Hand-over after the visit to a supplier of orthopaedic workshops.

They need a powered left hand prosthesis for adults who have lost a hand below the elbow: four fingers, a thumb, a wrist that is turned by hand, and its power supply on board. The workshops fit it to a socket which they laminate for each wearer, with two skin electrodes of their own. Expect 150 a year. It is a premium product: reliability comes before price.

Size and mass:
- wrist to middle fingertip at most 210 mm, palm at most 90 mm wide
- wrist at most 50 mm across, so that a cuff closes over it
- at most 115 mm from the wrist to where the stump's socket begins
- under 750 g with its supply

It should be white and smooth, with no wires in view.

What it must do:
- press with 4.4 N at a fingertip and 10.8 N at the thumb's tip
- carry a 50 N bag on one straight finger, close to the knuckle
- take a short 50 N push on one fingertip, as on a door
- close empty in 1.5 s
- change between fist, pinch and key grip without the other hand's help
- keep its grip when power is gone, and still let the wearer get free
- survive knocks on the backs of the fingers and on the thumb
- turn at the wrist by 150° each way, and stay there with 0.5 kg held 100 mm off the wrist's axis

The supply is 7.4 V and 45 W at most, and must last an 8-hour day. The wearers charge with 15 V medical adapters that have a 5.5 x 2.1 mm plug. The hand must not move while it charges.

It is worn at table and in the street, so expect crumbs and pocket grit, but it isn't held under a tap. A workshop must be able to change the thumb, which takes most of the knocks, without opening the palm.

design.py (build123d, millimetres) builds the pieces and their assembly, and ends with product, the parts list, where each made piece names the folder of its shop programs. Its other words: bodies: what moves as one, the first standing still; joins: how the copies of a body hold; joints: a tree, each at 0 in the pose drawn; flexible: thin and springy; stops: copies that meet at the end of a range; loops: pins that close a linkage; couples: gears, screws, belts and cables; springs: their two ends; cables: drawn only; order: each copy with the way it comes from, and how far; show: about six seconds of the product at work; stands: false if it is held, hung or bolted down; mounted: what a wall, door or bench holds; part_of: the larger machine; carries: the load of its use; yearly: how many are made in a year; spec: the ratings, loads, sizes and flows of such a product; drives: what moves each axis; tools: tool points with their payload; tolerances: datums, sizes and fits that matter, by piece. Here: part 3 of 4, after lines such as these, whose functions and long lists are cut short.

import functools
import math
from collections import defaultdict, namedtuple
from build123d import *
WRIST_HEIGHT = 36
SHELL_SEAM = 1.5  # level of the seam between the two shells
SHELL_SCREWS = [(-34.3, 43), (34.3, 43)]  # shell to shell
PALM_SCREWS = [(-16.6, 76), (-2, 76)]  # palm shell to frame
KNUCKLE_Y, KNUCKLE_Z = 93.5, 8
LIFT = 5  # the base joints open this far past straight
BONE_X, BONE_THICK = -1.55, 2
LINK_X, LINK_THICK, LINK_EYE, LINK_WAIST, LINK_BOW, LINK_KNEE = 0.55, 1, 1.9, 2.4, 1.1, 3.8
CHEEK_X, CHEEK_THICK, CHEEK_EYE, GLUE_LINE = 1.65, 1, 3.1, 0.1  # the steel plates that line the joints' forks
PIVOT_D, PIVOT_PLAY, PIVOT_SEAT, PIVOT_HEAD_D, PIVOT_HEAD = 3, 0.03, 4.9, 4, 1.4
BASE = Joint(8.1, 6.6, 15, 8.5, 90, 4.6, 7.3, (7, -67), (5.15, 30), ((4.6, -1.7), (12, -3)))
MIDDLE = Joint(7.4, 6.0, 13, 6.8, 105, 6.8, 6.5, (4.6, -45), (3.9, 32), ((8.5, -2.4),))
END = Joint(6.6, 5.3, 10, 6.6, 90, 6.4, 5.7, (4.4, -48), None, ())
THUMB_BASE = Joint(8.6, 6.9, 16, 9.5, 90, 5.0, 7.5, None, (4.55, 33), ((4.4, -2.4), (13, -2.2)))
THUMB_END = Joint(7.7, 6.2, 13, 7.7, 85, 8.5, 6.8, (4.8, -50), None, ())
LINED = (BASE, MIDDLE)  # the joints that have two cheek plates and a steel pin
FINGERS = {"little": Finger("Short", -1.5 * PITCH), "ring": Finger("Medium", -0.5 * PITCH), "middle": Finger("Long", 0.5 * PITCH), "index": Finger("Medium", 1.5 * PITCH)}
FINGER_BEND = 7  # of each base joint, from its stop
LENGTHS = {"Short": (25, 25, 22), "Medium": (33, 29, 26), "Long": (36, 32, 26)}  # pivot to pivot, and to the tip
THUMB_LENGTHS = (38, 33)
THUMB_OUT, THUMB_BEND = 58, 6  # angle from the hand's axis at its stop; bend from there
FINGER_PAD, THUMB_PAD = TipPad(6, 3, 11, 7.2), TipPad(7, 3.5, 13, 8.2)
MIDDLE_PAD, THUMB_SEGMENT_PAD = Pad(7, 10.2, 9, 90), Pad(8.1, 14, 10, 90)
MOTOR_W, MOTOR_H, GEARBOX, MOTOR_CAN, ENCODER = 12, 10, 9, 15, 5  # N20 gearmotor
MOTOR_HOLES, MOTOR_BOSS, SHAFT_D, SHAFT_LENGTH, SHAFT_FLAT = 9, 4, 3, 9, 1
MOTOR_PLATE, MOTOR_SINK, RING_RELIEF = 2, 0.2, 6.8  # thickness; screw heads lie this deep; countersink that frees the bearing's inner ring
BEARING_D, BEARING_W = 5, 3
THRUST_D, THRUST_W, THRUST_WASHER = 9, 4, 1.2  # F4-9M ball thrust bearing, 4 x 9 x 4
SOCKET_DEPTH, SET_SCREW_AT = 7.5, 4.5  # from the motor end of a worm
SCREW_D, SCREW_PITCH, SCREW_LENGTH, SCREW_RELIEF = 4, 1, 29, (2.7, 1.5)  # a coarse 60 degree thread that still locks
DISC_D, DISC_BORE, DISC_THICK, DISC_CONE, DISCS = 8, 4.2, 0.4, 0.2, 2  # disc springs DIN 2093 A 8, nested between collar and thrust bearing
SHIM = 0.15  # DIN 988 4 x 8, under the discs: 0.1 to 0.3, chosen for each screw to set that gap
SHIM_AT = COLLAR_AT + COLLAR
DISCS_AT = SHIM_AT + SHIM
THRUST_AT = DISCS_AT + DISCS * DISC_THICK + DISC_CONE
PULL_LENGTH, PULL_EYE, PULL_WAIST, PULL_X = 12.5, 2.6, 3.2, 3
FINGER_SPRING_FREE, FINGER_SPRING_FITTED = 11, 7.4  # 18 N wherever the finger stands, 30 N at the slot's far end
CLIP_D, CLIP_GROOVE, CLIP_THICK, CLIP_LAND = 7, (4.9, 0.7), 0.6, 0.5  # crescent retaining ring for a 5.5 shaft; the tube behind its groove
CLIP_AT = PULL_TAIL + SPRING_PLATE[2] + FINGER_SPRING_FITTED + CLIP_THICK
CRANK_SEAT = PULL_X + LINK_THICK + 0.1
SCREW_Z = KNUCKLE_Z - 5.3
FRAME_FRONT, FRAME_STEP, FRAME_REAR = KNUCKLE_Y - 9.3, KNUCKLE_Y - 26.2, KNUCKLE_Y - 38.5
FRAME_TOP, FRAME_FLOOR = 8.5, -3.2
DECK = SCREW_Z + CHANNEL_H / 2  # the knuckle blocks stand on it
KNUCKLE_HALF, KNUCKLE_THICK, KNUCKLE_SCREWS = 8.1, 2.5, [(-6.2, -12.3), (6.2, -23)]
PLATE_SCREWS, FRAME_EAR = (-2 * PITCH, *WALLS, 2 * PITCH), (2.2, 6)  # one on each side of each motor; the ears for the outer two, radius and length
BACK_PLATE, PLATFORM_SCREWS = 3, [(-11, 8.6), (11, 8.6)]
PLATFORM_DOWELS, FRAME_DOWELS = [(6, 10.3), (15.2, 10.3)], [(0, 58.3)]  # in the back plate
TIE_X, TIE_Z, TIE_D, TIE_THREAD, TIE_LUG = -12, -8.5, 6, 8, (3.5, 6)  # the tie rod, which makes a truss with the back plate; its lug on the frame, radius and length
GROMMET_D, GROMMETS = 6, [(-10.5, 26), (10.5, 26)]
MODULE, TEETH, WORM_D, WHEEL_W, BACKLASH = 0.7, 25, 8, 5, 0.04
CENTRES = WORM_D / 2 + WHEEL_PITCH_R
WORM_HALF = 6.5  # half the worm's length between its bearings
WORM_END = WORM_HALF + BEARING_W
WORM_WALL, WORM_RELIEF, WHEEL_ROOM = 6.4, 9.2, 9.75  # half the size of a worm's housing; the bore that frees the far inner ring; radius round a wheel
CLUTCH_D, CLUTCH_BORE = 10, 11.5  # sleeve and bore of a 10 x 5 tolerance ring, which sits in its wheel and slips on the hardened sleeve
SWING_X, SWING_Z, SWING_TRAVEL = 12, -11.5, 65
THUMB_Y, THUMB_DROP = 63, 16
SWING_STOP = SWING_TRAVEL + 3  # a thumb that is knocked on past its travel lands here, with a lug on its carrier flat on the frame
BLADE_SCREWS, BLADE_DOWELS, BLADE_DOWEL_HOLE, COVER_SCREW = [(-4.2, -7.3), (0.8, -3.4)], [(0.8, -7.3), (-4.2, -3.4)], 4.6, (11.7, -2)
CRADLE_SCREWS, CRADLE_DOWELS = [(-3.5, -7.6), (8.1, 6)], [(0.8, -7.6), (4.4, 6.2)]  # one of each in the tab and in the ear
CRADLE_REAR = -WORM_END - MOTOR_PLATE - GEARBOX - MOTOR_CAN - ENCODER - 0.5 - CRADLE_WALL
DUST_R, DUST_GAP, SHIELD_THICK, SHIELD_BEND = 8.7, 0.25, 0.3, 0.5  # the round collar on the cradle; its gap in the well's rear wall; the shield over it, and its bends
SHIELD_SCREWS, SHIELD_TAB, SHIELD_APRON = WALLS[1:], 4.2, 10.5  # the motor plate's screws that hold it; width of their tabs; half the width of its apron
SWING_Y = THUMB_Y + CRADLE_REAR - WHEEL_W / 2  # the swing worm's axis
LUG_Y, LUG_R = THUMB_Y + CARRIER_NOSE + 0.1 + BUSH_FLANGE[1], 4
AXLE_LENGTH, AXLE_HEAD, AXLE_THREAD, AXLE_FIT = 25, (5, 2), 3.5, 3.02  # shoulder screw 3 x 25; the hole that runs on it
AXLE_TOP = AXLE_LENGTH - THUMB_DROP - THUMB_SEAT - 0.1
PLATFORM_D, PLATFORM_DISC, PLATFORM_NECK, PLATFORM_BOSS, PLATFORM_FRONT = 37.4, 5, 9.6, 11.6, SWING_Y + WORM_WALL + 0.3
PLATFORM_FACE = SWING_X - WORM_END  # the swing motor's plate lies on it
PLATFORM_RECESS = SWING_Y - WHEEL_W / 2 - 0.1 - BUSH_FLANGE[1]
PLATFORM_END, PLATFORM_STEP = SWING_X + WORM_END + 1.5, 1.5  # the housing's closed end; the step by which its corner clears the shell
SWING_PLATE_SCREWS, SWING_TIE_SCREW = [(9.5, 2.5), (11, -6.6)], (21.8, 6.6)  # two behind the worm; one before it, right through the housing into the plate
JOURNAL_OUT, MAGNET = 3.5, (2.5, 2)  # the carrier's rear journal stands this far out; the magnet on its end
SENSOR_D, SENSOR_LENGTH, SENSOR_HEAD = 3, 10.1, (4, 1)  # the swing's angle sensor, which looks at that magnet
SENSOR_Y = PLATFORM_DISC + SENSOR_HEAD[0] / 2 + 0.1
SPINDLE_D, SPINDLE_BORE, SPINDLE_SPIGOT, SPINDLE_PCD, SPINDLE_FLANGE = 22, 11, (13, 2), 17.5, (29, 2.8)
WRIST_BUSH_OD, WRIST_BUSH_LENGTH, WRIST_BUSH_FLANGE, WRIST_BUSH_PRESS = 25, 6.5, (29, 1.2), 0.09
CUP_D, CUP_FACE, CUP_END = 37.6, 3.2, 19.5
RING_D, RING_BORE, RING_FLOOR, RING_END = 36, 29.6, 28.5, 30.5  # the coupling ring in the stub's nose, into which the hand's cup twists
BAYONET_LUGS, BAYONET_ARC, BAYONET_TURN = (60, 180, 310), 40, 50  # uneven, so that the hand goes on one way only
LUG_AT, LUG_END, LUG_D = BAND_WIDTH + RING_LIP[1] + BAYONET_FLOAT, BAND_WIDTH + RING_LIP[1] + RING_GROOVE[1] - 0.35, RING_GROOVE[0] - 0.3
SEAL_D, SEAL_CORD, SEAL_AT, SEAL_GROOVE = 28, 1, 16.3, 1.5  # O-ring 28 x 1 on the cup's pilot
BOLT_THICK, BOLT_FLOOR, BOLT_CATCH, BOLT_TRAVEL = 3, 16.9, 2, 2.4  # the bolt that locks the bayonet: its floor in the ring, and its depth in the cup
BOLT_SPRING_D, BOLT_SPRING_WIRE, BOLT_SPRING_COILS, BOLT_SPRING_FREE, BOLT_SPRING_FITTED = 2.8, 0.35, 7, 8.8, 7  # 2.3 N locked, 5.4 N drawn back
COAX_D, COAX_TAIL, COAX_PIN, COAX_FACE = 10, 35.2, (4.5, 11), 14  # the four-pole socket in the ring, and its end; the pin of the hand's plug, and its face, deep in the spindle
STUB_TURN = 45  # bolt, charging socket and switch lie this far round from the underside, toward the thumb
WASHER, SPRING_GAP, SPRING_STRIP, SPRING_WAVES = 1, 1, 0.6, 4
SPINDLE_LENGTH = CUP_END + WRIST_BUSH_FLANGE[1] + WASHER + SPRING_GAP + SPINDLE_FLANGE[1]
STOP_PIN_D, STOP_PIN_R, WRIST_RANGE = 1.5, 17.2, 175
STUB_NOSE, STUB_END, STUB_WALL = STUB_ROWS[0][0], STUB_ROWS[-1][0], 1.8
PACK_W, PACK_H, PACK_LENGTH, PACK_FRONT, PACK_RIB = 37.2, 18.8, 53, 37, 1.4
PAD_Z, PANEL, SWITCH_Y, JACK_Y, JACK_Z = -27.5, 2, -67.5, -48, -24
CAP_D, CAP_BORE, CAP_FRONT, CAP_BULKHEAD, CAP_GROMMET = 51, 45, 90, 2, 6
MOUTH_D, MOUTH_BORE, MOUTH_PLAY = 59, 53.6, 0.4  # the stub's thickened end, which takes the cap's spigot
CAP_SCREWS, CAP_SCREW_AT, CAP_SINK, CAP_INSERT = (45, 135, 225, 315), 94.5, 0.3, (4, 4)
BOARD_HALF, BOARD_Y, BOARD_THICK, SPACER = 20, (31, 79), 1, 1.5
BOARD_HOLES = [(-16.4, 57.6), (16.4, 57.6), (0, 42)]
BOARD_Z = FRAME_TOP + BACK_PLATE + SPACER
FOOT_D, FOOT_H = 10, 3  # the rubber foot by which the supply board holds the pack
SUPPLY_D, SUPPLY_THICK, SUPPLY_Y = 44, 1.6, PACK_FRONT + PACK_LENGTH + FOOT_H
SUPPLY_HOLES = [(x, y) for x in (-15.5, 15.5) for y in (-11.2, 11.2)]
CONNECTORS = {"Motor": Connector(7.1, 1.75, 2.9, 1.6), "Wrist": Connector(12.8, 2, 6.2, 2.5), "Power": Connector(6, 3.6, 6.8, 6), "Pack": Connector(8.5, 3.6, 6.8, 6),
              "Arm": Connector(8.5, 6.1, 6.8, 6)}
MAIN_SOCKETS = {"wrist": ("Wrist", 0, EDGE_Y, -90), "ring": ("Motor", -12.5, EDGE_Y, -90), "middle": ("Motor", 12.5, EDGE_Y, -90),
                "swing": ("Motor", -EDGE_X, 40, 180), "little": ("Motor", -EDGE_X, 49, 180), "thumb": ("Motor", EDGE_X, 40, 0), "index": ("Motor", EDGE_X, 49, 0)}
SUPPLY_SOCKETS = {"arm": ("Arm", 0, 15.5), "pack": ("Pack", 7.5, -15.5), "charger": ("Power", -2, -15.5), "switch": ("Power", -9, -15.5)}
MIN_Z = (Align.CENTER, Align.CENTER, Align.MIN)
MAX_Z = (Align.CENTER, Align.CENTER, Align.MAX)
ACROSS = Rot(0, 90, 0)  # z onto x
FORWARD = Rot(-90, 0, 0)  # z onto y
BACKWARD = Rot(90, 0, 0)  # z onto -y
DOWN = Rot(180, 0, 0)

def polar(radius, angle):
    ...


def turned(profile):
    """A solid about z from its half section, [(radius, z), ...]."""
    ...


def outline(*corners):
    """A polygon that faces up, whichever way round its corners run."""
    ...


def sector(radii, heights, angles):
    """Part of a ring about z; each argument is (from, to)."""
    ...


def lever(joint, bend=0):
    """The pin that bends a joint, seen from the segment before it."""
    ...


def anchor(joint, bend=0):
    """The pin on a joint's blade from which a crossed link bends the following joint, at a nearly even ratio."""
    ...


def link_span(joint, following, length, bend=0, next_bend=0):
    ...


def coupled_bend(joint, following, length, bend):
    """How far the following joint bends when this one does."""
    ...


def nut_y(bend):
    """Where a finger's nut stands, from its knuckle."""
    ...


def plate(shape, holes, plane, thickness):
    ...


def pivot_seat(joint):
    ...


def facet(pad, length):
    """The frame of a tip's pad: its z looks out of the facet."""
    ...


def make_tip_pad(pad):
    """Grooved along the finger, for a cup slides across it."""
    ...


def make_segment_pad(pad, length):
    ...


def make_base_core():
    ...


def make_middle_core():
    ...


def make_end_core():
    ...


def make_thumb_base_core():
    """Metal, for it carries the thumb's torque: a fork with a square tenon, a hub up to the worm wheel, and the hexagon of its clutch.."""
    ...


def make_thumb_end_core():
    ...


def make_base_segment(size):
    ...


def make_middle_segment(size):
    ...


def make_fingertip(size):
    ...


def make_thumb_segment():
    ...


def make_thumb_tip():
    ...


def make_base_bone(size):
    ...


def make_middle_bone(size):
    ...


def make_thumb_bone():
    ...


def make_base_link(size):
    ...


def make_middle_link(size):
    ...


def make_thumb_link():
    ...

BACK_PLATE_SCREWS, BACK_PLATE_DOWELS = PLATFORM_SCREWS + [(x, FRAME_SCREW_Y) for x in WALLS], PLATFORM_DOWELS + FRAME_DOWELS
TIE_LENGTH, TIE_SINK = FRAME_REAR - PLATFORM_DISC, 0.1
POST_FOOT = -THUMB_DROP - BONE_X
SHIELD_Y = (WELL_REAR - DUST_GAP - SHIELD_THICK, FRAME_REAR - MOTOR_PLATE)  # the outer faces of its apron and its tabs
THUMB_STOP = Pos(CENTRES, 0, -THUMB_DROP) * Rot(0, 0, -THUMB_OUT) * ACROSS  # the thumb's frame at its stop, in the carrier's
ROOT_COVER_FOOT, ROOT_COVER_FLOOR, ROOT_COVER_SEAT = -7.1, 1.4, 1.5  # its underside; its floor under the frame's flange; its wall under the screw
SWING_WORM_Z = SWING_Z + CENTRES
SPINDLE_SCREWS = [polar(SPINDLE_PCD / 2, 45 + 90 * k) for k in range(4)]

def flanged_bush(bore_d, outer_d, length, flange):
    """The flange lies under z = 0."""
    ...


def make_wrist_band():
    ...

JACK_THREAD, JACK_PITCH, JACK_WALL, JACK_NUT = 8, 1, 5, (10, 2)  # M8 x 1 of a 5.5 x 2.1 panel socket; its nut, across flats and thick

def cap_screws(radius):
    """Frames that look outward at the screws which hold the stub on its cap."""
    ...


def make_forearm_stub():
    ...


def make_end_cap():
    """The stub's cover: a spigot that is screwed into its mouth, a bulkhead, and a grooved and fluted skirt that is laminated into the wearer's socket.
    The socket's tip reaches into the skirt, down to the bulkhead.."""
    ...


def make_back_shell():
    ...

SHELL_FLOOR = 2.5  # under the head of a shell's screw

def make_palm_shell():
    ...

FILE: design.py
# ================================================================ Bought parts


def make_gearmotor(encoder):
    """The case of an N20 gearmotor: its face on z = 0, its shaft toward +z."""
    with BuildPart() as part:
        Box(MOTOR_W, MOTOR_H, GEARBOX, align=MAX_Z)
        with BuildSketch(Plane.XY.offset(-GEARBOX)):
            Circle(MOTOR_W / 2 - 0.05)
            Rectangle(MOTOR_W, MOTOR_H - 0.1, mode=Mode.INTERSECT)
        extrude(amount=-MOTOR_CAN - encoder)
        Cylinder(MOTOR_BOSS / 2, 0.7, align=MIN_Z)
        Cylinder(SHAFT_D / 2 + 0.02, 12, mode=Mode.SUBTRACT)
        with Locations((-MOTOR_HOLES / 2, 0), (MOTOR_HOLES / 2, 0)):
            Cylinder(0.8, 2.2, align=MAX_Z, mode=Mode.SUBTRACT)
    return part.part


def make_motor_shaft(length):
    with BuildPart() as part:
        with Locations((0, 0, -5.9)):
            Cylinder(SHAFT_D / 2 - 0.005, length + 5.9, align=MIN_Z)
        with Locations((0, SHAFT_FLAT, 1.7)):
            Box(4, 2, 10, align=(Align.CENTER, Align.MIN, Align.MIN), mode=Mode.SUBTRACT)
    return part.part


def make_inner_ring(bearing):
    i, o, w = BEARING_D / 2, bearing.inner_ring / 2, BEARING_W
    return turned([(i, 0.15), (i + 0.15, 0), (o, 0), (o, w), (i + 0.15, w), (i, w - 0.15)])


def make_outer_ring(bearing):
    """With its balls and shields."""
    (o, balls, i), w = (d / 2 for d in bearing), BEARING_W
    return turned([(i, 0), (o - 0.15, 0), (o, 0.15), (o, w - 0.15), (o - 0.15, w), (i, w), (i, w - 0.3), (balls + 0.02, w - 0.3), (balls + 0.02, 0.3), (i, 0.3)])


def make_shaft_washer():
    """The turning half of the thrust bearing, with its caged balls."""
    i, o, w = SCREW_D / 2, THRUST_D / 2 - 0.1, THRUST_W - THRUST_WASHER - 0.02
    return turned([(i, 0), (o, 0), (o, THRUST_WASHER), (o - 0.3, THRUST_WASHER), (o - 0.3, w), (i + 0.4, w), (i + 0.4, THRUST_WASHER), (i, THRUST_WASHER)])


def make_housing_washer():
    i, o, back = SCREW_D / 2 + 0.1, THRUST_D / 2, THRUST_W - THRUST_WASHER
    return turned([(i, back), (o, back), (o, THRUST_W - 0.15), (o - 0.15, THRUST_W), (i, THRUST_W)])


def make_shim():
    i, o = SCREW_D / 2 + 0.05, DISC_D / 2
    return turned([(i, 0), (o, 0), (o, SHIM), (i, SHIM)])


def make_disc_spring():
    i, o = DISC_BORE / 2, DISC_D / 2
    return turned([(i, 0), (o, DISC_CONE), (o, DISC_CONE + DISC_THICK), (i, DISC_THICK)])


def make_spring_clip():
    return sector((CLIP_GROOVE[0] / 2, CLIP_D / 2), (0, CLIP_THICK), (-30, 210))


def make_tolerance_ring():
    """As fitted; its waves, which face inward, are filled in"""
    i, o, half = CLUTCH_D / 2 - 0.02, CLUTCH_BORE / 2 + 0.02, WHEEL_W / 2
    return turned([(i + 0.5, -half), (o, -half), (o, half), (i + 0.5, half), (i, half - 0.6), (i, 0.6 - half)])


def make_dowel(d, length):
    r, c = d / 2, d / 10
    return turned([(0, 0), (r - c, 0), (r, c), (r, length - c), (r - c, length), (0, length)])


def screw(d, length, head, recess, top):
    """head: its half section from the shank outward and up; recess: (across flats, depth) of a hexagon, or the length of a cross."""
    r = d / 2
    with BuildPart() as part:
        add(turned([(0, -length), (0.77 * r, -length), (r, 0.12 * d - length), *head, (0, top)]))
        with BuildSketch(Plane.XY.offset(top)):
            if isinstance(recess, tuple):
                RegularPolygon(recess[0] / 2, 6, major_radius=False)
            else:
                Rectangle(recess, 0.22 * d)
                Rectangle(0.22 * d, recess)
        extrude(amount=-(recess[1] if isinstance(recess, tuple) else 0.42 * d), mode=Mode.SUBTRACT)
    return part.part


def make_cap_screw(d, length):
    head = {2: 3.8, 2.5: 4.5, 3: 5.5}[d] / 2
    return screw(d, length, [(d / 2, 0), (head, 0), (head, 0.9 * d), (head - 0.08 * d, d)], (d - 0.5, 0.55 * d), d)


def make_pan_screw(length):
    return screw(2, length, [(1, 0), (2, 0), (2, 0.72), (1.75, 1.2), (1.2, 1.6)], 2.1, 1.6)


def make_countersunk_screw(d, length):
    head = {1.6: 3, 2.5: 5.6, 3: 6.7}[d] / 2
    return screw(d, length, [(d / 2, d / 2 - head), (head, 0)], 1.6 if d < 2 else (0.62 * d, 0.44 * d), 0)


def make_shoulder_screw():
    """Its shoulder's end lies on z = 0, the thread under it."""
    r, (head_d, head) = PIVOT_D / 2 - 0.015, AXLE_HEAD
    return screw(2, AXLE_THREAD, [(1, 0), (r, 0), (r, AXLE_LENGTH), (head_d / 2, AXLE_LENGTH), (head_d / 2, AXLE_LENGTH + head - 0.3), (head_d / 2 - 0.3, AXLE_LENGTH + head)], (2, 1.3), AXLE_LENGTH + head)


def make_set_screw():
    return screw(2, 2, [(1, 0)], (0.9, 0.8), 0)


def make_insert(thread_d, d, length):
    return turned([(thread_d / 2, -length), (d / 2, -length), (d / 2, 0), (thread_d / 2, 0)])


def make_spacer():
    return turned([(1.1, 0), (2, 0), (2, SPACER), (1.1, SPACER)])


def make_cable_bush(d, length):
    return turned(flanged_bush(d - 1, d + 0.04, length, (d + 1.2, 0.6)))


def make_grommet():
    """Its membrane is pierced for the electrodes' leads."""
    r, lip = CAP_GROMMET / 2 + 0.1, CAP_GROMMET / 2 + 1.2
    return turned([(0, 0.6), (r - 1, 0.6), (r - 1, -1), (lip, -1), (lip, 0), (r, 0), (r, CAP_BULKHEAD), (lip, CAP_BULKHEAD), (lip, CAP_BULKHEAD + 1), (r - 1, CAP_BULKHEAD + 1), (r - 1, 1.4), (0, 1.4)])


def make_foot():
    return turned([(0, -FOOT_H), (FOOT_D / 2 - 0.8, -FOOT_H), (FOOT_D / 2, 0), (0, 0)])


def make_wave_spring():
    """As fitted: 0.48 lower than free, which gives 300 N, and the wrist slips at 1.5 N m."""
    rise = (SPRING_GAP - SPRING_STRIP) / 2
    rims = [Edge.make_spline([(*polar(r, a), rise * (1 + math.cos(math.radians(SPRING_WAVES * a)))) for a in range(0, 360, 15)], periodic=True) for r in (SPINDLE_D / 2 + 0.25, SPINDLE_FLANGE[0] / 2 - 0.25)]
    return Solid.extrude(Face.make_surface_from_curves(*rims), (0, 0, SPRING_STRIP))


def make_battery_pack():
    with BuildPart() as part:
        with BuildSketch():
            SlotOverall(PACK_W, PACK_H)
        extrude(amount=PACK_LENGTH)
        chamfer(part.edges().filter_by(Axis.Z, reverse=True), 0.6)
    return part.part


def make_rocker_switch():
    with BuildPart() as part:
        Box(19, 12.7, 11, align=MAX_Z)
        Box(21, 15, 2, align=MIN_Z)
        extrude(Plane.XZ * outline((-8.3, 2), (8.3, 2), (8.3, 5.1), (0, 3.1), (-8.3, 3.1)), amount=5, both=True)
        for side in (-1, 1):  # catches behind the panel
            extrude(Plane.XZ * outline((side * 9, -PANEL - 0.1), (side * 10, -PANEL - 0.1), (side * 9, -9)), amount=2.5, both=True)
        with Locations((-3.5, 0, -11), (3.5, 0, -11)):
            Box(0.8, 4.8, 6.1, align=MAX_Z)
    return part.part


def make_charging_socket():
    return turned([(0, -13), (3.25, -13), (3.25, -8), (4, -8), (4, 0), (5, 0), (5, 2), (2.8, 2), (2.8, -7), (1, -7), (1, 0), (0, 0)])


def make_coaxial_plug():
    """In the spindle's bore, its flange on the spigot. The pin's four rings are left out"""
    r, front, (pin_d, pin) = SPINDLE_BORE / 2 - 0.03, -SPINDLE_SPIGOT[1], COAX_PIN
    return turned([(0, 1), (r - 1, 1), (r - 1, front - 0.6), (r + 0.6, front - 0.6), (r + 0.6, front), (r, front), (r, COAX_FACE), (pin_d / 2, COAX_FACE),
                   (pin_d / 2, COAX_FACE + pin - 1), (pin_d / 2 - 1, COAX_FACE + pin), (0, COAX_FACE + pin)])


def make_coaxial_socket():
    """The live half, whose contact springs lie deep in its bore; they are left out"""
    r, front, b, floor, tail = COAX_D / 2, COAX_FACE + 0.5, COAX_PIN[0] / 2 + 0.02, COAX_FACE + COAX_PIN[1] + 0.5, RING_END + JACK_NUT[1] + 0.5
    return turned([(0, floor), (b, floor), (b, front + 0.6), (b + 0.6, front), (r - 0.8, front), (r, front + 0.8), (r, RING_FLOOR), (JACK_THREAD / 2, RING_FLOOR), (JACK_THREAD / 2, tail),
                   (3, tail), (3, COAX_TAIL), (0, COAX_TAIL)])


def make_wrist_seal():
    with BuildPart() as part:
        Torus((SEAL_D + SEAL_CORD) / 2, SEAL_CORD / 2)
    return part.part


def make_socket_nut():
    flats, thick = JACK_NUT
    with BuildSketch() as sketch:
        RegularPolygon(flats / 2, 6, major_radius=False)
    return plate(sketch.sketch, [(0, 0, JACK_THREAD)], Plane.XY, thick)


def plug_section(kind, grip=0):
    """With the rib that keys it."""
    width, height = CONNECTORS[kind].width - 1.4 + grip, 0.6 * CONNECTORS[kind].height
    with BuildSketch() as sketch:
        Rectangle(width, height)
        with Locations((1.2, height / 2)):
            Rectangle(0.8, 0.3 * height)
    return sketch.sketch


def make_socket(kind):
    """Its mouth lies on z = 0. Contacts and latch are left out"""
    width, height, depth, _ = CONNECTORS[kind]
    with BuildPart() as part:
        Box(width, height, depth, align=MAX_Z)
        extrude(plug_section(kind), amount=-0.75 * depth, mode=Mode.SUBTRACT)
    return part.part


def make_plug(kind):
    width, height, depth, out = CONNECTORS[kind]
    with BuildPart() as part:
        extrude(plug_section(kind, 0.04), amount=-0.75 * depth)
        Box(width - 0.8, height - 0.2, out, align=MIN_Z)
    return part.part


def make_angle_sensor():
    """A probe along z that looks sideways; its square head clocks it."""
    side, thick = SENSOR_HEAD
    with BuildPart() as part:
        Cylinder(SENSOR_D / 2, SENSOR_LENGTH - 0.05, align=MIN_Z)
        Box(side, side, thick, align=MAX_Z)
    return part.part


# ================================================================ Places, joints and order of assembly

HAND = Pos(0, 0, WRIST_HEIGHT)
ARM = HAND * BACKWARD
FOREARM = HAND * Rot(0, -STUB_TURN, 0)
STUB = FOREARM * BACKWARD
CARRIER = HAND * Pos(SWING_X, THUMB_Y, SWING_Z)
SWING_STAGE = HAND * Plane((SWING_X, SWING_Y, SWING_WORM_Z), x_dir=(0, 0, -1), z_dir=(0, -1, 0)).location
X, Y, Z = Vector(1, 0, 0), Vector(0, 1, 0), Vector(0, 0, 1)

places, bodies = defaultdict(list), defaultdict(list, forearm=[])
joins, joints, stops, loops, couples, springs, drives, tools = [], [], [], [], [], [], [], []


def fit(piece, place, body):
    """Sets a copy of a piece on a body, and gives its name."""
    places[piece].append(place)
    bodies[body].append(f"{piece}-{len(places[piece])}")
    return bodies[body][-1]


def copies(piece, shape):
    return [place * shape for place in places[piece]]


def point(frame, *xyz):
    return list((frame * Pos(*xyz)).position)


def way(frame, direction):
    return list((frame * Pos(direction)).position - frame.position)


def put(names, frame=None, direction=None, travel=30):
    step = {"put": [names] if isinstance(names, str) else list(names)}
    return step if frame is None else {**step, "from": way(frame, Vector(direction).normalized()), "travel": travel}


def group(name, steps, frame, direction, travel=40):
    return [{"group": name, "steps": steps}, put("@" + name, frame, direction, travel)]


def hinge(name, on, moves, frame, axis, span=None, **more):
    joints.append({"name": name, "type": "hinge", "on": on, "moves": moves, "at": point(frame, 0, 0, 0), "axis": way(frame, axis), **({"range": span} if span else {}), **more})


def fit_dowel(length, frame, y, z, body, tight_in):
    name = fit(f"Dowel 2x{length}", frame * Pos(0.05 * (length == 3) - length / 2, y, z) * ACROSS, body)
    joins.append([name, tight_in, "press"])
    return name


def fit_pivot(piece, frame, half, body):
    """A barrel or pin from the -x side and its screw from the other."""
    closer = "Pivot screw" if piece == "Pivot barrel" else "Pan screw M2x3"
    return [put(fit(piece, frame * Pos(-half, 0, 0) * ACROSS, body), frame, -X, 2 * half + 3), put(fit(closer, frame * Pos(half, 0, 0) * ACROSS, body), frame, X, 8)]


def fit_joint(frame, joint, body, core_name, bone_name):
    """A core with its cheek plates and bone. Gives the steps, the core, and what the lever's dowel is tight in."""
    dark = fit(core_name, frame, body)
    if not bone_name:
        side = fit_pressed("End cheek plate" if joint is END else "Thumb cheek plate", frame * Pos(CHEEK_X, 0, 0), body, dark, "glue")
        return [put(dark), put(side, frame, Z, 15)], dark, side
    steel = fit(bone_name, frame, body)
    pins = [fit_dowel(10 if joint is BASE else 8, frame, y, z, body, steel) for y, z in joint.pins]
    lining = []
    if joint in LINED:
        piece = "Base cheek plate" if joint is BASE else "Middle cheek plate"
        plates = [fit_pressed(piece, frame * Pos(x, 0, 0), body, dark, "glue") for x in (-CHEEK_X - CHEEK_THICK, CHEEK_X)]
        joins.extend([pin, side, "press"] for pin in pins for side in plates)
        lining = [put(plates, frame, Z, 15)]
    return [put(dark), *lining, put(steel, frame, Z, 20), put(pins, frame, X, 14)], dark, steel


def fit_digit(name, frame, on, root, chain, bend, pads):
    """Builds a digit outward from the blade root, which stands in frame.
    chain: (joint, length, body, core, bone, link, segment) for each joint; pads: the piece under each segment, or None. Gives the steps for each."""
    stages, carrier, incoming, travel = [], root, None, chain[0][0].travel
    for k, (joint, length, body, core_name, bone_name, link_name, segment_name) in enumerate(chain):
        following = chain[k + 1][0] if k + 1 < len(chain) else None
        stop, frame, before = frame, frame * Rot(-bend, 0, 0), []
        hinge(body, on, body, frame, -X, [-bend, travel - bend])
        steps, dark, tight = fit_joint(frame, joint, body, core_name, bone_name)
        after = fit_pivot("Knuckle pin" if joint in LINED else "Pivot barrel", frame, pivot_seat(joint), body) if joint is not THUMB_BASE else []
        if incoming:
            after.append(put(fit_dowel(6 if joint is END else 8, frame, *lever(joint), body, tight), frame, X, 14))
            loops.append({"between": [incoming, body], "at": point(frame, 0, *lever(joint)), "axis": way(frame, X)})
        if following:
            next_bend = coupled_bend(joint, following, length, bend)
            span, incoming = link_span(joint, following, length, bend, next_bend), f"{body} link"
            eye = frame * Pos(0, *anchor(joint, bend)) * Rot(math.degrees(math.atan2(span.Y, span.X)), 0, 0)
            if joint is not BASE:  # a knuckle block has its own boss
                before.append(put(fit_dowel(3, stop, *anchor(joint), on, carrier), frame, X, 10))
            before.append(put(fit(link_name, eye, incoming), frame, X, 10))
            hinge(incoming, on, incoming, eye, -X)
            bend, travel = next_bend, coupled_bend(joint, following, length, travel)
        white = fit(segment_name, frame, body)
        joins.append([white, dark, "glue"])
        cladding = [put(white, frame, Y, length + 22)]
        if pads[k]:
            place = frame if following else frame * facet(THUMB_PAD if joint is THUMB_END else FINGER_PAD, length)
            cladding.append(put(fit_pressed(pads[k], place, body, white, "glue"), place, -Z if following else Z, 4))
        stages.append({"before": before, "joint": steps, "after": after, "segment": cladding, "frame": frame, "core": dark, "white": white, "name": f"{body} joint"})
        on, carrier, frame = body, tight, frame * Pos(0, length, 0)
    tools.append({"on": white, "at": point(frame, 0, -4, -1), "payload_kg": 1.1 if name == "thumb" else 0.45})
    return stages


def built_up(stages):
    return [step for s in stages for step in s["before"] + group(s["name"], s["joint"], s["frame"], (0, 1, -1.2), 25) + s["after"] + s["segment"]]


def fit_shaft(name, piece, frame, case_turn, motor, on):
    """A lead screw or worm along z of frame, with its gearmotor behind a plate. The flat of the motor's shaft faces +y."""
    shaft, face = fit(piece, frame, name), frame * Pos(0, 0, -MOTOR_PLATE)
    case = face * Rot(0, 0, case_turn)
    unit = [fit(motor, case, on), fit(motor + " shaft", face, name)]
    screws = [fit("Motor screw", case * Pos(side * MOTOR_HOLES / 2, 0, MOTOR_PLATE - MOTOR_SINK), on) for side in (-1, 1)]
    hinge(name, on, name, frame, Z)
    return {"shaft": shaft, "unit": unit, "screws": put(screws, frame, Z, 6)}


def fit_lead_screw(name, frame):
    drive = fit_shaft(name, "Lead screw", frame, 0, "Finger motor", "hand")
    shim = put(fit("Shim", frame * Pos(0, 0, SHIM_AT), name), frame, Z, 30)
    discs = [put(fit("Disc spring", frame * Pos(0, 0, DISCS_AT + k * DISC_THICK), name), frame, Z, 30) for k in range(DISCS)]
    thrust = [fit(f"Thrust bearing {half} washer", frame * Pos(0, 0, THRUST_AT), body) for half, body in (("shaft", name), ("housing", "hand"))]
    bush = put(fit_pressed("Screw bush", frame, "hand", frame_copy), frame, -Z, 5)
    return {**drive, "fitted": [*group(name, [put(drive["shaft"]), shim, *discs, put(thrust, frame, Z, 28)], frame, -Z, 32), bush]}


def fit_worm(name, frame, motor, on):
    drive = fit_shaft(name, "Worm", frame, 90, motor, on)
    rings = [[fit_pressed("Worm bearing inner ring", frame * Pos(0, 0, z), name, drive["shaft"]), fit("Worm bearing outer ring", frame * Pos(0, 0, z), on)] for z in (0, BEARING_W + 2 * WORM_HALF)]
    grub = fit("Set screw", frame * Pos(0, SHAFT_FLAT + 2, SET_SCREW_AT) * FORWARD, name)
    return {**drive, "grub": put(grub, frame, Y, 12), "fitted": group(name, [put(drive["shaft"]), put(rings[0], frame, -Z, 6), put(rings[1], frame, Z, 25)], frame, -Z, 32)}


def fit_screws(piece, frames, body, travel=14):
    return put([fit(piece, frame, body) for frame in frames], frames[0], Z, travel)


def fit_pressed(piece, frame, body, into, how="press"):
    name = fit(piece, frame, body)
    joins.append([name, into, how])
    return name


def fit_connectors(board, mouths, body):
    """Sockets soldered on a board, and their plugs. mouths: {lead: (kind, frame)}. Gives both sets of steps, and where each lead leaves its plug."""
    soldering, plugging, ends = [], [], {}
    for lead, (kind, mouth) in mouths.items():
        socket = fit_pressed(f"{kind} socket", mouth, body, board, "solder")
        soldering.append(put(socket, mouth, Y if body == "hand" else Z, 8))
        plugging.append(put(fit_pressed(f"{kind} plug", mouth, body, socket), mouth, Z, CONNECTORS[kind].depth))
        ends[lead] = mouth * Pos(0, 0, CONNECTORS[kind].out)
    return soldering, plugging, ends


# At 7.4 V. Rated: 0.65 A, for the second that a grip takes; peak: the drivers' limit, 1.05 A for a finger and 1 A for the thumb.
# Screws, worms, pivots and pins are assembled with PTFE grease, and friction is taken as 0.12.
# Fingers: 100:1, 380 rpm free, 67 and 109 mN m. The screw's lead angle is 5.4 degrees, so it locks, and gives 40 %: 168 and 274 N.
#   A push of 50 N on a fingertip is 1370 N in the screw. The thrust bearing, rated 640 N at rest, gets the disc springs' 420 N; the collar takes the rest to the frame.
#   The motor opens a finger through its spring with 18 to 30 N, and past the links' slot with all its force. The nut's lips are the encoder's zero.
# Thumb: 210:1, 185 rpm free, 119 and 184 mN m; its swing: 150:1, 260 rpm, 95 and 147 mN m. The worms, 25:1 at 5 degrees, lock too, and give 40 %.
#   The thumb is a lever of 95 to 103 mm: 11.5 and 18 N at its tip. In a knock its clutches slip before teeth or bearings are harmed.
FINGER_DRIVE = {"rated": 0.99, "peak": 1.61, "speed": 57}
THUMB_DRIVE = {"rated": 1.19, "peak": 1.84, "speed": 44}
SWING_DRIVE = {"rated": 0.95, "peak": 1.47, "speed": 62}

# ---- Wrist
cup = fit("Wrist cup", STUB, "cup")
frame_copy = fit("Palm frame", HAND, "hand")
platform = fit("Wrist platform", HAND, "hand")
spindle = fit("Wrist spindle", ARM, "hand")
wrist_bushes = [fit_pressed("Wrist bush", ARM * place, "cup", cup) for place in (Pos(0, 0, WRIST_BUSH_FLANGE[1]), Pos(0, 0, CUP_END) * DOWN)]
washer = fit("Thrust washer", ARM * Pos(0, 0, CUP_END + WRIST_BUSH_FLANGE[1]), "hand")
wave_spring = fit("Wave spring", ARM * Pos(0, 0, CUP_END + WRIST_BUSH_FLANGE[1] + WASHER), "hand")
stop_pins = [fit_pressed("Stop pin", ARM * Pos(0, STOP_PIN_R, -3), "hand", platform, "glue"), fit_pressed("Stop pin", ARM * Pos(0, -STOP_PIN_R, CUP_FACE - 2.5), "cup", cup, "glue")]
hinge("wrist", "cup", "hand", HAND, Y, [-WRIST_RANGE, WRIST_RANGE], holds_by=[washer, wrist_bushes[1]])
stops += [{"joint": "wrist", "at": end, "between": stop_pins} for end in (-WRIST_RANGE, WRIST_RANGE)]
wrist_steps = [
    put(cup), put(wrist_bushes[0], HAND, Y), put(wrist_bushes[1], HAND, -Y), put(stop_pins[1], HAND, Y),
    put(fit_pressed("Wrist band", ARM, "cup", cup, "glue"), HAND, Y), put(fit("Wrist seal", ARM * Pos(0, 0, SEAL_AT + SEAL_GROOVE / 2), "cup"), HAND, -Y, 8),
    put(washer, HAND, -Y), put(wave_spring, HAND, -Y), put(spindle, HAND, -Y),
    put(fit_pressed("Coaxial plug", ARM, "hand", spindle, "glue"), HAND, Y),
]

# ---- Fingers
order = [put(frame_copy), put(fit_pressed("Carrier bush", HAND * Pos(SWING_X, LUG_Y, SWING_Z) * FORWARD, "hand", frame_copy), HAND, -Y, 8)]
finger_motors = []
for name, (size, x) in FINGERS.items():
    bend, knuckle = FINGER_BEND, HAND * Pos(x, KNUCKLE_Y, KNUCKLE_Z)
    block = fit("Knuckle block", knuckle, "hand")
    lengths = LENGTHS[size]
    stages = fit_digit(name, knuckle * Rot(LIFT, 0, 0), "hand", block, [
        (BASE, lengths[0], f"{name} base", "Base core", f"{size} base bone", f"{size} base link", f"{size} base segment"),
        (MIDDLE, lengths[1], f"{name} middle", "Middle core", f"{size} middle bone", f"{size} middle link", f"{size} middle segment"),
        (END, lengths[2], f"{name} end", "End core", None, None, "Short fingertip" if size == "Short" else "Fingertip"),
    ], bend, (None, f"{size} middle pad", "Fingertip pad"))
    crank = stages[0]["frame"] * Pos(0, *lever(BASE))
    nut_place = knuckle * Pos(0, nut_y(bend), SCREW_Z - KNUCKLE_Z)
    reach = crank.position - nut_place.position
    pull = nut_place * Rot(math.degrees(math.atan2(reach.Z, reach.Y)), 0, 0)
    nut = fit("Trunnion nut", nut_place * FORWARD, f"{name} nut")
    pulls = [fit("Pull link", pull * Pos(side, 0, 0), f"{name} pull links") for side in (-PULL_X - LINK_THICK, PULL_X)]
    drive = fit_lead_screw(f"{name} screw", HAND * Pos(x, FRAME_REAR, SCREW_Z) * FORWARD * Rot(0, 0, 180))
    spring_place = nut_place * FORWARD * Pos(0, 0, CLIP_THICK - CLIP_AT)
    spring, spring_plate = fit("Finger spring", spring_place, f"{name} nut"), fit("Spring plate", spring_place * Pos(0, 0, FINGER_SPRING_FITTED), f"{name} nut")
    clip = fit_pressed("Spring clip", spring_place * Pos(0, 0, -CLIP_THICK), f"{name} nut", nut, "snap")
    springs.append({"copy": spring, "from": [f"{name} nut", point(spring_place, 0, 0, 0)], "to": [f"{name} nut", point(spring_place, 0, 0, FINGER_SPRING_FITTED)]})
    stops.append({"joint": f"{name} nut", "at": nut_y(0) - nut_y(bend), "between": [nut, block]})
    joints.append({"name": f"{name} nut", "type": "slide", "on": "hand", "moves": f"{name} nut", "at": point(nut_place, 0, 0, 0), "axis": [0, 1, 0], "range": [nut_y(BASE.travel) - nut_y(bend), nut_y(0) - nut_y(bend)]})
    hinge(f"{name} pull links", f"{name} nut", f"{name} pull links", nut_place, -X)
    loops.append({"between": [f"{name} pull links", f"{name} base"], "at": point(crank, 0, 0, 0), "axis": [1, 0, 0]})
    couples.append({"follows": f"{name} screw", "drive": f"{name} nut", "ratio": -360 / SCREW_PITCH, "between": [drive["shaft"], nut]})
    drives.append({"joint": f"{name} base", "by": drive["unit"], **FINGER_DRIVE})
    nut_steps = [put(nut), put(pulls[0], HAND, -X, 6), put(pulls[1], HAND, X, 6), put(spring_plate, HAND, -Y, 12), put(spring, HAND, -Y, 12), put(clip, HAND, -Z, 8)]
    pulling = group(f"{name} pull", nut_steps, HAND, -Z, 15) + fit_pivot("Crank barrel", crank, CRANK_SEAT, f"{name} base")
    order += group(f"{name} finger", [put(block), *built_up(stages), *pulling], HAND, Z)
    order += [fit_screws("Cap screw M2x6", [knuckle * Pos(u, v, DECK - KNUCKLE_Z + KNUCKLE_THICK) for u, v in KNUCKLE_SCREWS], "hand"), *drive["fitted"]]
    finger_motors.append(drive)
motor_steps = [put(fit("Finger motor plate", HAND * Pos(0, FRAME_REAR - MOTOR_PLATE, SCREW_Z) * FORWARD, "hand"))]
for drive in finger_motors:
    motor_steps += [put(drive["unit"], HAND, -Y, 15), drive["screws"]]
order += group("finger motors", motor_steps, HAND, -Y, 15)
order += [fit_screws("Cap screw M2x6", [HAND * Pos(x, FRAME_REAR - MOTOR_PLATE, SCREW_Z) * BACKWARD for x in PLATE_SCREWS if x not in SHIELD_SCREWS], "hand", 40)]

# ---- Thumb
WORM_ON_STAGE = Pos(0, -WORM_END, 0) * FORWARD * Rot(0, 0, 90)
hinge("thumb swing", "hand", "thumb carrier", CARRIER, Y, [0, SWING_TRAVEL])
carrier = fit("Thumb carrier", CARRIER, "thumb carrier")
stops.append({"joint": "thumb swing", "at": SWING_STOP, "between": [carrier, frame_copy]})
cradle = fit("Motor cradle", CARRIER, "thumb carrier")
thumb_blade = fit("Thumb blade", CARRIER * THUMB_STOP, "thumb carrier")
thumb = fit_digit("thumb", CARRIER * THUMB_STOP, "thumb carrier", thumb_blade, [
    (THUMB_BASE, THUMB_LENGTHS[0], "thumb base", "Thumb base core", "Thumb bone", "Thumb link", "Thumb segment"),
    (THUMB_END, THUMB_LENGTHS[1], "thumb end", "Thumb end core", None, None, "Thumb tip"),
], THUMB_BEND, ("Thumb segment pad", "Thumb tip pad"))
bending = fit_worm("thumb worm", CARRIER * WORM_ON_STAGE, "Thumb motor", "thumb carrier")
swinging = fit_worm("swing worm", SWING_STAGE * WORM_ON_STAGE, "Swing motor", "hand")
WHEEL_ON_STAGE = Pos(CENTRES, 0, 0) * Rot(0, 0, 180)
thumb_root = thumb[0]
thumb_sleeve = fit("Clutch sleeve", thumb_root["frame"] * Plane.YZ.offset(-THUMB_DROP).location, "thumb base")
swing_sleeve = fit("Clutch sleeve", HAND * Pos(SWING_X, SWING_Y, SWING_Z) * BACKWARD, "thumb carrier")
thumb_clutch = fit_pressed("Tolerance ring", CARRIER * WHEEL_ON_STAGE, "thumb base", thumb_sleeve)
swing_clutch = fit_pressed("Tolerance ring", SWING_STAGE * WHEEL_ON_STAGE, "thumb carrier", swing_sleeve)
thumb_wheel = fit_pressed("Worm wheel", CARRIER * WHEEL_ON_STAGE, "thumb base", thumb_clutch)
swing_wheel = fit_pressed("Worm wheel", SWING_STAGE * WHEEL_ON_STAGE, "thumb carrier", swing_clutch)
couples += [{"follows": "thumb worm", "drive": "thumb base", "ratio": TEETH, "between": [bending["shaft"], thumb_wheel]},
            {"follows": "swing worm", "drive": "thumb swing", "ratio": -TEETH, "between": [swinging["shaft"], swing_wheel]}]
drives += [{"joint": "thumb swing", "by": swinging["unit"], **SWING_DRIVE}, {"joint": "thumb base", "by": bending["unit"], **THUMB_DRIVE}]
TAIL = CARRIER * Pos(0, CRADLE_REAR - WHEEL_W - JOURNAL_OUT, 0)
tail = fit_pressed("Dowel 3x10", TAIL * FORWARD, "thumb carrier", cradle)
cradle_steps = [
    put(cradle), put(tail, HAND, -Y, 12), put(fit_pressed("Magnet", TAIL * BACKWARD, "thumb carrier", tail, "glue"), HAND, -Y, 6),
    put(bending["unit"], HAND, Z, 15), bending["screws"],
]
order += group("carrier", [
    put(carrier), put(fit_pressed("Dowel 3x8", CARRIER * Pos(0, WORM_END + 0.5, 0) * FORWARD, "thumb carrier", carrier), HAND, Y, 10),
    put([fit_pressed("Dowel 2x6", CARRIER * Pos(x, -WORM_END - MOTOR_PLATE, z) * FORWARD, "thumb carrier", carrier) for x, z in CRADLE_DOWELS], HAND, -Y, 8), *bending["fitted"],
    *group("thumb motor", cradle_steps, HAND, -Y, 15),
    fit_screws("Cap screw M2x6", [CARRIER * Pos(x, -WORM_END - MOTOR_PLATE, z) * BACKWARD for x, z in CRADLE_SCREWS], "thumb carrier"), bending["grub"],
], HAND, -Y, 8)
order += [put(fit("Dust shield", HAND, "hand"), HAND, -Y, 50), fit_screws("Cap screw M2x6", [HAND * Pos(x, SHIELD_Y[1] - SHIELD_THICK, SCREW_Z) * BACKWARD for x in SHIELD_SCREWS], "hand", 40)]
order += [put([fit_pressed("Dust collar", CARRIER * Rot(0, turn, 0), "thumb carrier", cradle, "glue") for turn in (0, 180)], HAND, -Y, 45)]
thumb_joint = [*thumb_root["joint"], *group("thumb clutch", [put(thumb_wheel), put(thumb_clutch, HAND, Z, 8), put(thumb_sleeve, HAND, Z, 8)], HAND, Z, 8)]
thumb_steps = [  # the thumb goes on last, sideways through its window, and comes off for service in the same way
    *group("thumb root", [put(thumb_blade), *thumb_root["before"], *group(thumb_root["name"], thumb_joint, thumb_root["frame"], (0, 1, -1.2), 25)], HAND, X, 40),
    put([fit_pressed("Dowel 2x8", CARRIER * Pos(x, y, POST_FOOT + BLADE_DOWEL_HOLE - 0.3) * DOWN, "thumb carrier", carrier) for x, y in BLADE_DOWELS], HAND, -Z, 10),  # they stand out, to be drawn again
    fit_screws("Pan screw M2x5", [CARRIER * Pos(x, y, POST_FOOT - BONE_THICK) * DOWN for x, y in BLADE_SCREWS], "thumb carrier"),
    fit_screws("Shoulder screw", [CARRIER * Pos(CENTRES, 0, AXLE_TOP) * DOWN], "thumb carrier", 35),
    put(fit("Thumb root cover", CARRIER, "thumb carrier"), HAND, X, 40), fit_screws("Cover screw", [CARRIER * Pos(WORM_WALL + ROOT_COVER_SEAT, *COVER_SCREW) * ACROSS], "thumb carrier"),
    *thumb_root["segment"], *built_up(thumb[1:]),
]

# ---- Platform, back plate, wrist and main board
swing_plate = fit("Swing motor plate", SWING_STAGE * WORM_ON_STAGE * Pos(0, 0, -MOTOR_PLATE) * Rot(0, 0, 90), "hand")

order += [{"group": "platform", "steps": [
    put(platform), put(stop_pins[0], HAND, -Y), put(fit_pressed("Carrier bush", HAND * Pos(SWING_X, PLATFORM_RECESS, SWING_Z) * BACKWARD, "hand", platform), HAND, Y, 15),
    put(fit_pressed("Angle sensor", HAND * Pos(PLATFORM_FACE, SENSOR_Y, SWING_Z) * ACROSS, "hand", platform, "glue"), HAND, -X, 12), *swinging["fitted"],
    {"group": "swing motor", "steps": [put(swing_plate), put(swinging["unit"], HAND, -X, 15), swinging["screws"]]}, {"put": ["@swing motor"], "path": [[-7.5, 0, 0], [0, 25, 0]]},
    fit_screws("Cap screw M2x6", [HAND * Pos(PLATFORM_FACE - MOTOR_PLATE, y, z) * Rot(0, -90, 0) for y, z in SWING_PLATE_SCREWS], "hand"),
    fit_screws("Cap screw M2x22", [HAND * Pos(PLATFORM_END, *SWING_TIE_SCREW) * ACROSS], "hand", 25), swinging["grub"],
    *group("swing clutch", [put(swing_wheel), put(swing_clutch, HAND, Y, 8), put(swing_sleeve, HAND, Y, 8)], HAND, -Z, 20),  # a throated wheel meshes from the side
    put(fit("Tie rod", HAND * Pos(TIE_X, PLATFORM_DISC, TIE_Z) * FORWARD, "hand"), HAND, -Z), fit_screws("Countersunk screw M3x12", [HAND * Pos(TIE_X, TIE_SINK, TIE_Z) * BACKWARD], "hand"),
]}, put("@platform", HAND, -Y, 21)]  # the cradle's hexagon slides into the clutch
order += [put([fit_pressed("Dowel 2x6", HAND * Pos(x, y, FRAME_TOP - 3), "hand", into) for spots, into in ((PLATFORM_DOWELS, platform), (FRAME_DOWELS, frame_copy)) for x, y in spots], HAND, Z, 8)]
back_plate = fit("Back plate", HAND * Pos(0, 0, FRAME_TOP), "hand")
order += [put(back_plate, HAND, Z), put([fit_pressed("Cable bush", HAND * Pos(x, y, FRAME_TOP + BACK_PLATE) * DOWN, "hand", back_plate) for x, y in GROMMETS], HAND, Z)]
order += [fit_screws("Countersunk screw M2.5x6", [HAND * Pos(x, y, FRAME_TOP + BACK_PLATE) for x, y in BACK_PLATE_SCREWS], "hand"),
          fit_screws("Cap screw M3x12", [HAND * Pos(TIE_X, FRAME_REAR + TIE_LUG[1], TIE_Z) * FORWARD], "hand")]
order += group("wrist", wrist_steps, HAND, -Y) + [fit_screws("Cap screw M2.5x30", [ARM * Pos(x, z, SPINDLE_LENGTH) for x, z in SPINDLE_SCREWS], "hand", 35)]
main_board = fit("Main board", HAND * Pos(0, 0, BOARD_Z), "hand")
soldering, plugging, main_ends = fit_connectors(main_board, {
    lead: (kind, HAND * Pos(x, y, BOARD_Z + BOARD_THICK + CONNECTORS[kind].height / 2) * Rot(0, 0, facing + 90) * BACKWARD) for lead, (kind, x, y, facing) in MAIN_SOCKETS.items()}, "hand")
order += [put([fit("Spacer", HAND * Pos(x, y, BOARD_Z - SPACER), "hand") for x, y in BOARD_HOLES], HAND, Z), *group("main board", [put(main_board), *soldering], HAND, Z),
          fit_screws("Pan screw M2x5", [HAND * Pos(x, y, BOARD_Z + BOARD_THICK) for x, y in BOARD_HOLES], "hand"), *plugging]

# ---- Shells
back_shell = fit("Back shell", HAND, "hand")
order += group("back shell", [put(back_shell), put([fit_pressed("Insert", HAND * Pos(x, y, SHELL_SEAM) * DOWN, "hand", back_shell) for x, y in SHELL_SCREWS], HAND, -Z, 8)], HAND, Z)
order += [put(fit("Palm shell", HAND, "hand"), HAND, -Z, 50)]
order += [fit_screws("Pan screw M2x6", [HAND * Pos(x, y, top - SHELL_FLOOR) * DOWN for spots, top in ((SHELL_SCREWS, SHELL_SEAM), (PALM_SCREWS, FRAME_FLOOR)) for x, y in spots], "hand", 25), *thumb_steps]

# ---- Stub
stub = fit("Forearm stub", STUB, "forearm")
ring = fit_pressed("Coupling ring", STUB, "forearm", stub, "glue")
cap = fit("End cap", STUB, "forearm")
bolt = fit("Lock bolt", STUB * Plane((BOLT_THICK / 2, 0, 0), x_dir=(0, -1, 0), z_dir=(-1, 0, 0)).location, "lock bolt")
BOLT_SEAT = STUB * Pos(0, -BOLT_FLOOR - BOLT_SPRING_D / 2, RING_END) * DOWN
bolt_spring = fit("Bolt spring", BOLT_SEAT, "forearm")
springs.append({"copy": bolt_spring, "from": ["forearm", point(BOLT_SEAT, 0, 0, 0)], "to": ["lock bolt", point(BOLT_SEAT, 0, 0, BOLT_SPRING_FITTED)]})
joints.append({"name": "lock bolt", "type": "slide", "on": "forearm", "moves": "lock bolt", "at": point(BOLT_SEAT, 0, 0, BOLT_SPRING_FITTED), "axis": way(STUB, Z), "range": [0, BOLT_TRAVEL]})
stops += [{"joint": "lock bolt", "at": end, "between": [bolt, stub]} for end in (0, BOLT_TRAVEL)]
hinge("bayonet", "forearm", "cup", STUB * Pos(0, 0, LUG_END), Z, [0, BAYONET_TURN], after={"lock bolt": BOLT_TRAVEL}, holds_by=[bolt, cup])
stub_steps = [
    put(stub), {"put": [bolt], "path": [[8 * k for k in way(STUB, Y)], [0, 20, 0]]}, {"put": [bolt_spring], "path": [[8 * k for k in way(STUB, Y)], [0, 25, 0]]},
    *group("coupling", [put(ring), put(fit("Coaxial socket", STUB, "forearm"), HAND, Y), put(fit("Socket nut", STUB * Pos(0, 0, RING_END), "forearm"), HAND, -Y, 8)], HAND, Y),
    put(fit_pressed("Main switch", FOREARM * Pos(0, SWITCH_Y, PAD_Z) * DOWN * Rot(0, 0, 90), "forearm", stub, "snap"), FOREARM, -Z),
    put(fit("Charging socket", FOREARM * Pos(0, JACK_Y, JACK_Z) * DOWN, "forearm"), FOREARM, -Z), put(fit("Socket nut", FOREARM * Pos(0, JACK_Y, JACK_Z + JACK_WALL), "forearm"), FOREARM, Z, 12),
    put([fit_pressed("Insert", STUB * Pos(x, y, SUPPLY_Y), "forearm", stub) for x, y in SUPPLY_HOLES], HAND, -Y, 20),
    put(fit("Battery pack", STUB * Pos(0, 0, PACK_FRONT), "forearm"), HAND, -Y, 80),
]
SUPPLY = STUB * Pos(0, 0, SUPPLY_Y + SUPPLY_THICK) * Rot(0, 180, 0)
supply_board = fit("Supply board", SUPPLY, "forearm")
soldering, plugging, supply_ends = fit_connectors(supply_board, {lead: (kind, SUPPLY * Pos(x, y, SUPPLY_THICK + CONNECTORS[kind].depth)) for lead, (kind, x, y) in SUPPLY_SOCKETS.items()}, "forearm")
foot = fit_pressed("Pack foot", STUB * Pos(0, 0, SUPPLY_Y), "forearm", supply_board, "glue")
stub_steps += group("supply board", [put(supply_board), *soldering, put(foot, HAND, Y, 5), *plugging], HAND, -Y)  # plugged up outside the stub, on the leads' loops
stub_steps += [fit_screws("Pan screw M2x5", [STUB * Pos(x, y, SUPPLY_Y + SUPPLY_THICK) for x, y in SUPPLY_HOLES], "forearm", 20)]
stub_steps += group("end cap", [put(cap), put(fit("Grommet", STUB * Pos(0, 0, STUB_END), "forearm"), HAND, -Y, 16),
                                *[put(fit_pressed("Cap insert", STUB * spot, "forearm", cap), STUB * spot, Z, 6) for spot in cap_screws(CAP_BORE / 2 + CAP_INSERT[1])]], HAND, -Y, 20)
stub_steps += [fit_screws("Countersunk screw M3x6", [STUB * spot], "forearm") for spot in cap_screws(MOUTH_D / 2 - CAP_SINK)]
order = [*stub_steps, {"group": "hand", "steps": order},  # the cup's collar holds the bolt back during the turn too, until its notch comes round
         {**put("@hand", HAND, Y, 25), "turn": {"at": point(STUB, 0, 0, 0), "axis": way(STUB, Z), "angle": BAYONET_TURN}, "aside": {bolt: [0, -BOLT_TRAVEL, 0]}}]


# ---- Leads
def via(body, at, heading, across=X):
    """A station of a loom: its body, place and heading, and the way in which the cores lie side by side."""
    frame = FOREARM if body == "forearm" else HAND
    return body, Vector(point(frame, *at)), Vector(way(frame, heading)).normalized(), Vector(way(frame, across)).normalized()


def out_of(lead, aside=0):
    plug, across = supply_ends[lead], Vector(way(FOREARM, X))
    return "forearm", plug.position + across * aside, Vector(way(plug, Z)), across


def into(lead, across, aside=0):
    plug = main_ends[lead]
    return "hand", plug.position + across * aside, Vector(way(plug, -Z)), across


def loom(d, colours, *stations, pitch=None):
    offsets = [(k - (len(colours) - 1) / 2) * (pitch or d + 0.05) for k in range(len(colours))]
    return [{"d": d, "finish": f"{colour} plastic", "through": [[body, list(at + across * offset), list(heading)] for body, at, heading, across in stations]} for colour, offset in zip(colours, offsets)]


MOTOR_TOP, ENCODER_Y = SCREW_Z + MOTOR_H / 2, FRAME_REAR - MOTOR_PLATE - GEARBOX - MOTOR_CAN - ENCODER + 0.8
LUG_Z, SUPPLY_CORES, MOTOR_CORES, ARM_CORES = PAD_Z + 15.5, ("red", "black"), ("red", "black", "white"), ("red", "grey", "black")
cables = [  # each lead in the stub has a loop, so that the supply board comes 30 mm out to be plugged
    *loom(1.4, ("black", "blue", "red"), out_of("pack"), via("forearm", (-7.6, -68, -13.2), Y, Z), via("forearm", (-7.6, -58, -12.6), Y, Z), via("forearm", (-12.1, -53.5, -12.3), -X, Z),
          via("forearm", (-16.6, -58, -12), -Y, Z), via("forearm", (-15.5, -72, -7), (0.3, -1, 0.5), (-0.74, 0, 0.67))),
    *loom(1.4, ["red"], out_of("switch", -1.25), via("forearm", (16, -61, LUG_Z + 0.8), Y), via("forearm", (16, -54, LUG_Z + 0.8), Y), via("forearm", (11.5, -49.5, LUG_Z + 0.8), -X),
          via("forearm", (7, -54, LUG_Z + 0.8), -Y), via("forearm", (1, SWITCH_Y + 3.9, LUG_Z), (-0.4, -1, 0))),
    *loom(1.4, ["red"], out_of("switch", 1.25), via("forearm", (16.5, -61, LUG_Z - 1), Y), via("forearm", (16.5, -54, LUG_Z - 1), Y), via("forearm", (12, -49.5, LUG_Z - 1), -X),
          via("forearm", (7.5, -54, LUG_Z - 1), -Y), via("forearm", (7.5, SWITCH_Y + 1.5, LUG_Z), -Y), via("forearm", (2.4, SWITCH_Y - 3.5, LUG_Z), -X)),
    *loom(1, SUPPLY_CORES, out_of("charger"), via("forearm", (4, SWITCH_Y - 3.5, -15.2), Y), via("forearm", (5, JACK_Y, -14.5), Y, Z), via("forearm", (5, -36, -13), Y, Z), via("forearm", (1.5, -32.5, -13), -X, Z),
          via("forearm", (-2, -36, -13), -Y, Z), via("forearm", (0, JACK_Y + 3.2, JACK_Z + 10.5), -Y, Z)),
    *loom(1.4, ARM_CORES, out_of("arm"), via("forearm", (-9.5, -62, 13.5), Y, Z), via("forearm", (-9.5, -51, 13), Y, Z), via("forearm", (-5, -46.5, 13), X, Z), via("forearm", (-0.5, -51, 13), -Y, Z),
          via("forearm", (-0.5, -61, 13), -Y, Z), via("forearm", (4, -65.5, 13), X, Z), via("forearm", (8.5, -61, 13), Y, Z), via("forearm", (8.5, -57, 13), Y, Z),
          via("forearm", (0, -39, 12), Y), via("forearm", (0, 1 - COAX_TAIL, 7.2), -Z), via("forearm", (0, 1 - COAX_TAIL, 2.8), -Z)),
    *loom(1.4, ARM_CORES, via("hand", (-1.3, -1, -1), Y), via("hand", (-4, 8, 7.5), Z), via("hand", (-3, 15.5, 14.6), Y), into("wrist", X)),
    *loom(0.8, SUPPLY_CORES, via("hand", (-21.5, SWING_Y, SWING_WORM_Z + MOTOR_W / 2), Z, -X), via("hand", (-22.6, 23, 12.6), (-0.25, 1, 0.2), -X), via("hand", (-26, 36.5, 13.6), Y, -X), into("swing", Y, 1)),
    *loom(0.8, MOTOR_CORES, via("thumb carrier", (SWING_X, 25.5, SWING_Z + MOTOR_H / 2), (1, 0, 0.6), Y), via("hand", (18.2, 26.5, 1), Z, Y), via("hand", (18.2, 26.5, 8), Z, Y),
          via("hand", (23.3, 31, 13.6), (0.5, 1, 0), (-1, 0.5, 0)), via("hand", (25.3, 35.8, 13.9), Y, -X), into("thumb", -Y)),
    *loom(0.8, ["yellow"], via("hand", (PLATFORM_FACE - SENSOR_HEAD[1], SENSOR_Y, SWING_Z), -X), via("hand", (TIE_X, 18, TIE_Z - 4.5), (-1, 1, 0)), via("hand", (-18.2, 25.5, -4), Z), via("hand", (-18.2, 25.5, 9), Z),
          via("hand", (-21.6, 30, 14.2), (-0.4, 1, 0)), via("hand", (-23.8, 35.5, 14.2), Y), into("swing", Y, -1)),
]
for side, inner, outer in ((-1, "ring", "little"), (1, "middle", "index")):
    cables += loom(0.8, MOTOR_CORES, via("hand", (side * 10.3, ENCODER_Y, MOTOR_TOP), (0, -0.2, 1)), into(inner, X))
    cables += loom(0.8, MOTOR_CORES, via("hand", (side * 26.5, ENCODER_Y + 2, MOTOR_TOP), Z, side * X), via("hand", (side * 27.5, 33, 11), Y, side * X), via("hand", (side * 27.5, 43, 12.2), Y, side * X), into(outer, Y))


if __name__ == "__main__":
    worm_motor = make_gearmotor(ENCODER)
    assembly = Compound(children=[
        *copies("Back shell", make_back_shell()),  # Back shell
        *copies("Palm shell", make_palm_shell()),  # Palm shell
        *copies("Wrist band", make_wrist_band()),  # Wrist band
        *copies("Forearm stub", make_forearm_stub()),  # Forearm stub
        *copies("End cap", make_end_cap()),  # End cap
        *copies("Short base segment", make_base_segment("Short")),  # Short base segment
        *copies("Medium base segment", make_base_segment("Medium")),  # Medium base segment
        *copies("Long base segment", make_base_segment("Long")),  # Long base segment
        *copies("Short middle segment", make_middle_segment("Short")),  # Short middle segment
        *copies("Medium middle segment", make_middle_segment("Medium")),  # Medium middle segment
        *copies("Long middle segment", make_middle_segment("Long")),  # Long middle segment
        *copies("Short base bone", make_base_bone("Short")),  # Short base bone
        *copies("Medium base bone", make_base_bone("Medium")),  # Medium base bone
        *copies("Long base bone", make_base_bone("Long")),  # Long base bone
        *copies("Short middle bone", make_middle_bone("Short")),  # Short middle bone
        *copies("Medium middle bone", make_middle_bone("Medium")),  # Medium middle bone
        *copies("Long middle bone", make_middle_bone("Long")),  # Long middle bone
        *copies("Short base link", make_base_link("Short")),  # Short base link
        *copies("Medium base link", make_base_link("Medium")),  # Medium base link
        *copies("Long base link", make_base_link("Long")),  # Long base link
        *copies("Short middle link", make_middle_link("Short")),  # Short middle link
        *copies("Medium middle link", make_middle_link("Medium")),  # Medium middle link
        *copies("Long middle link", make_middle_link("Long")),  # Long middle link
        *copies("Short fingertip", make_fingertip("Short")),  # Short fingertip
        *copies("Fingertip", make_fingertip("Medium")),  # Fingertip
        *copies("Thumb segment", make_thumb_segment()),  # Thumb segment
        *copies("Thumb tip", make_thumb_tip()),  # Thumb tip
        *copies("Fingertip pad", make_tip_pad(FINGER_PAD)),  # Fingertip pad
        *copies("Thumb tip pad", make_tip_pad(THUMB_PAD)),  # Thumb tip pad
        *copies("Short middle pad", make_segment_pad(MIDDLE_PAD, LENGTHS["Short"][1])),  # Short middle pad
        *copies("Medium middle pad", make_segment_pad(MIDDLE_PAD, LENGTHS["Medium"][1])),  # Medium middle pad
        *copies("Long middle pad", make_segment_pad(MIDDLE_PAD, LENGTHS["Long"][1])),  # Long middle pad
        *copies("Thumb segment pad", make_segment_pad(THUMB_SEGMENT_PAD, THUMB_LENGTHS[0])),  # Thumb segment pad
        *copies("Base core", make_base_core()),  # Base core
        *copies("Middle core", make_middle_core()),  # Middle core
        *copies("End core", make_end_core()),  # End core
        *copies("Thumb base core", make_thumb_base_core()),  # Thumb base core
        *copies("Thumb end core", make_thumb_end_core()),  # Thumb end core
        *copies("Thumb bone", make_thumb_bone()),  # Thumb bone
        *copies("Thumb link", make_thumb_link()),  # Thumb link
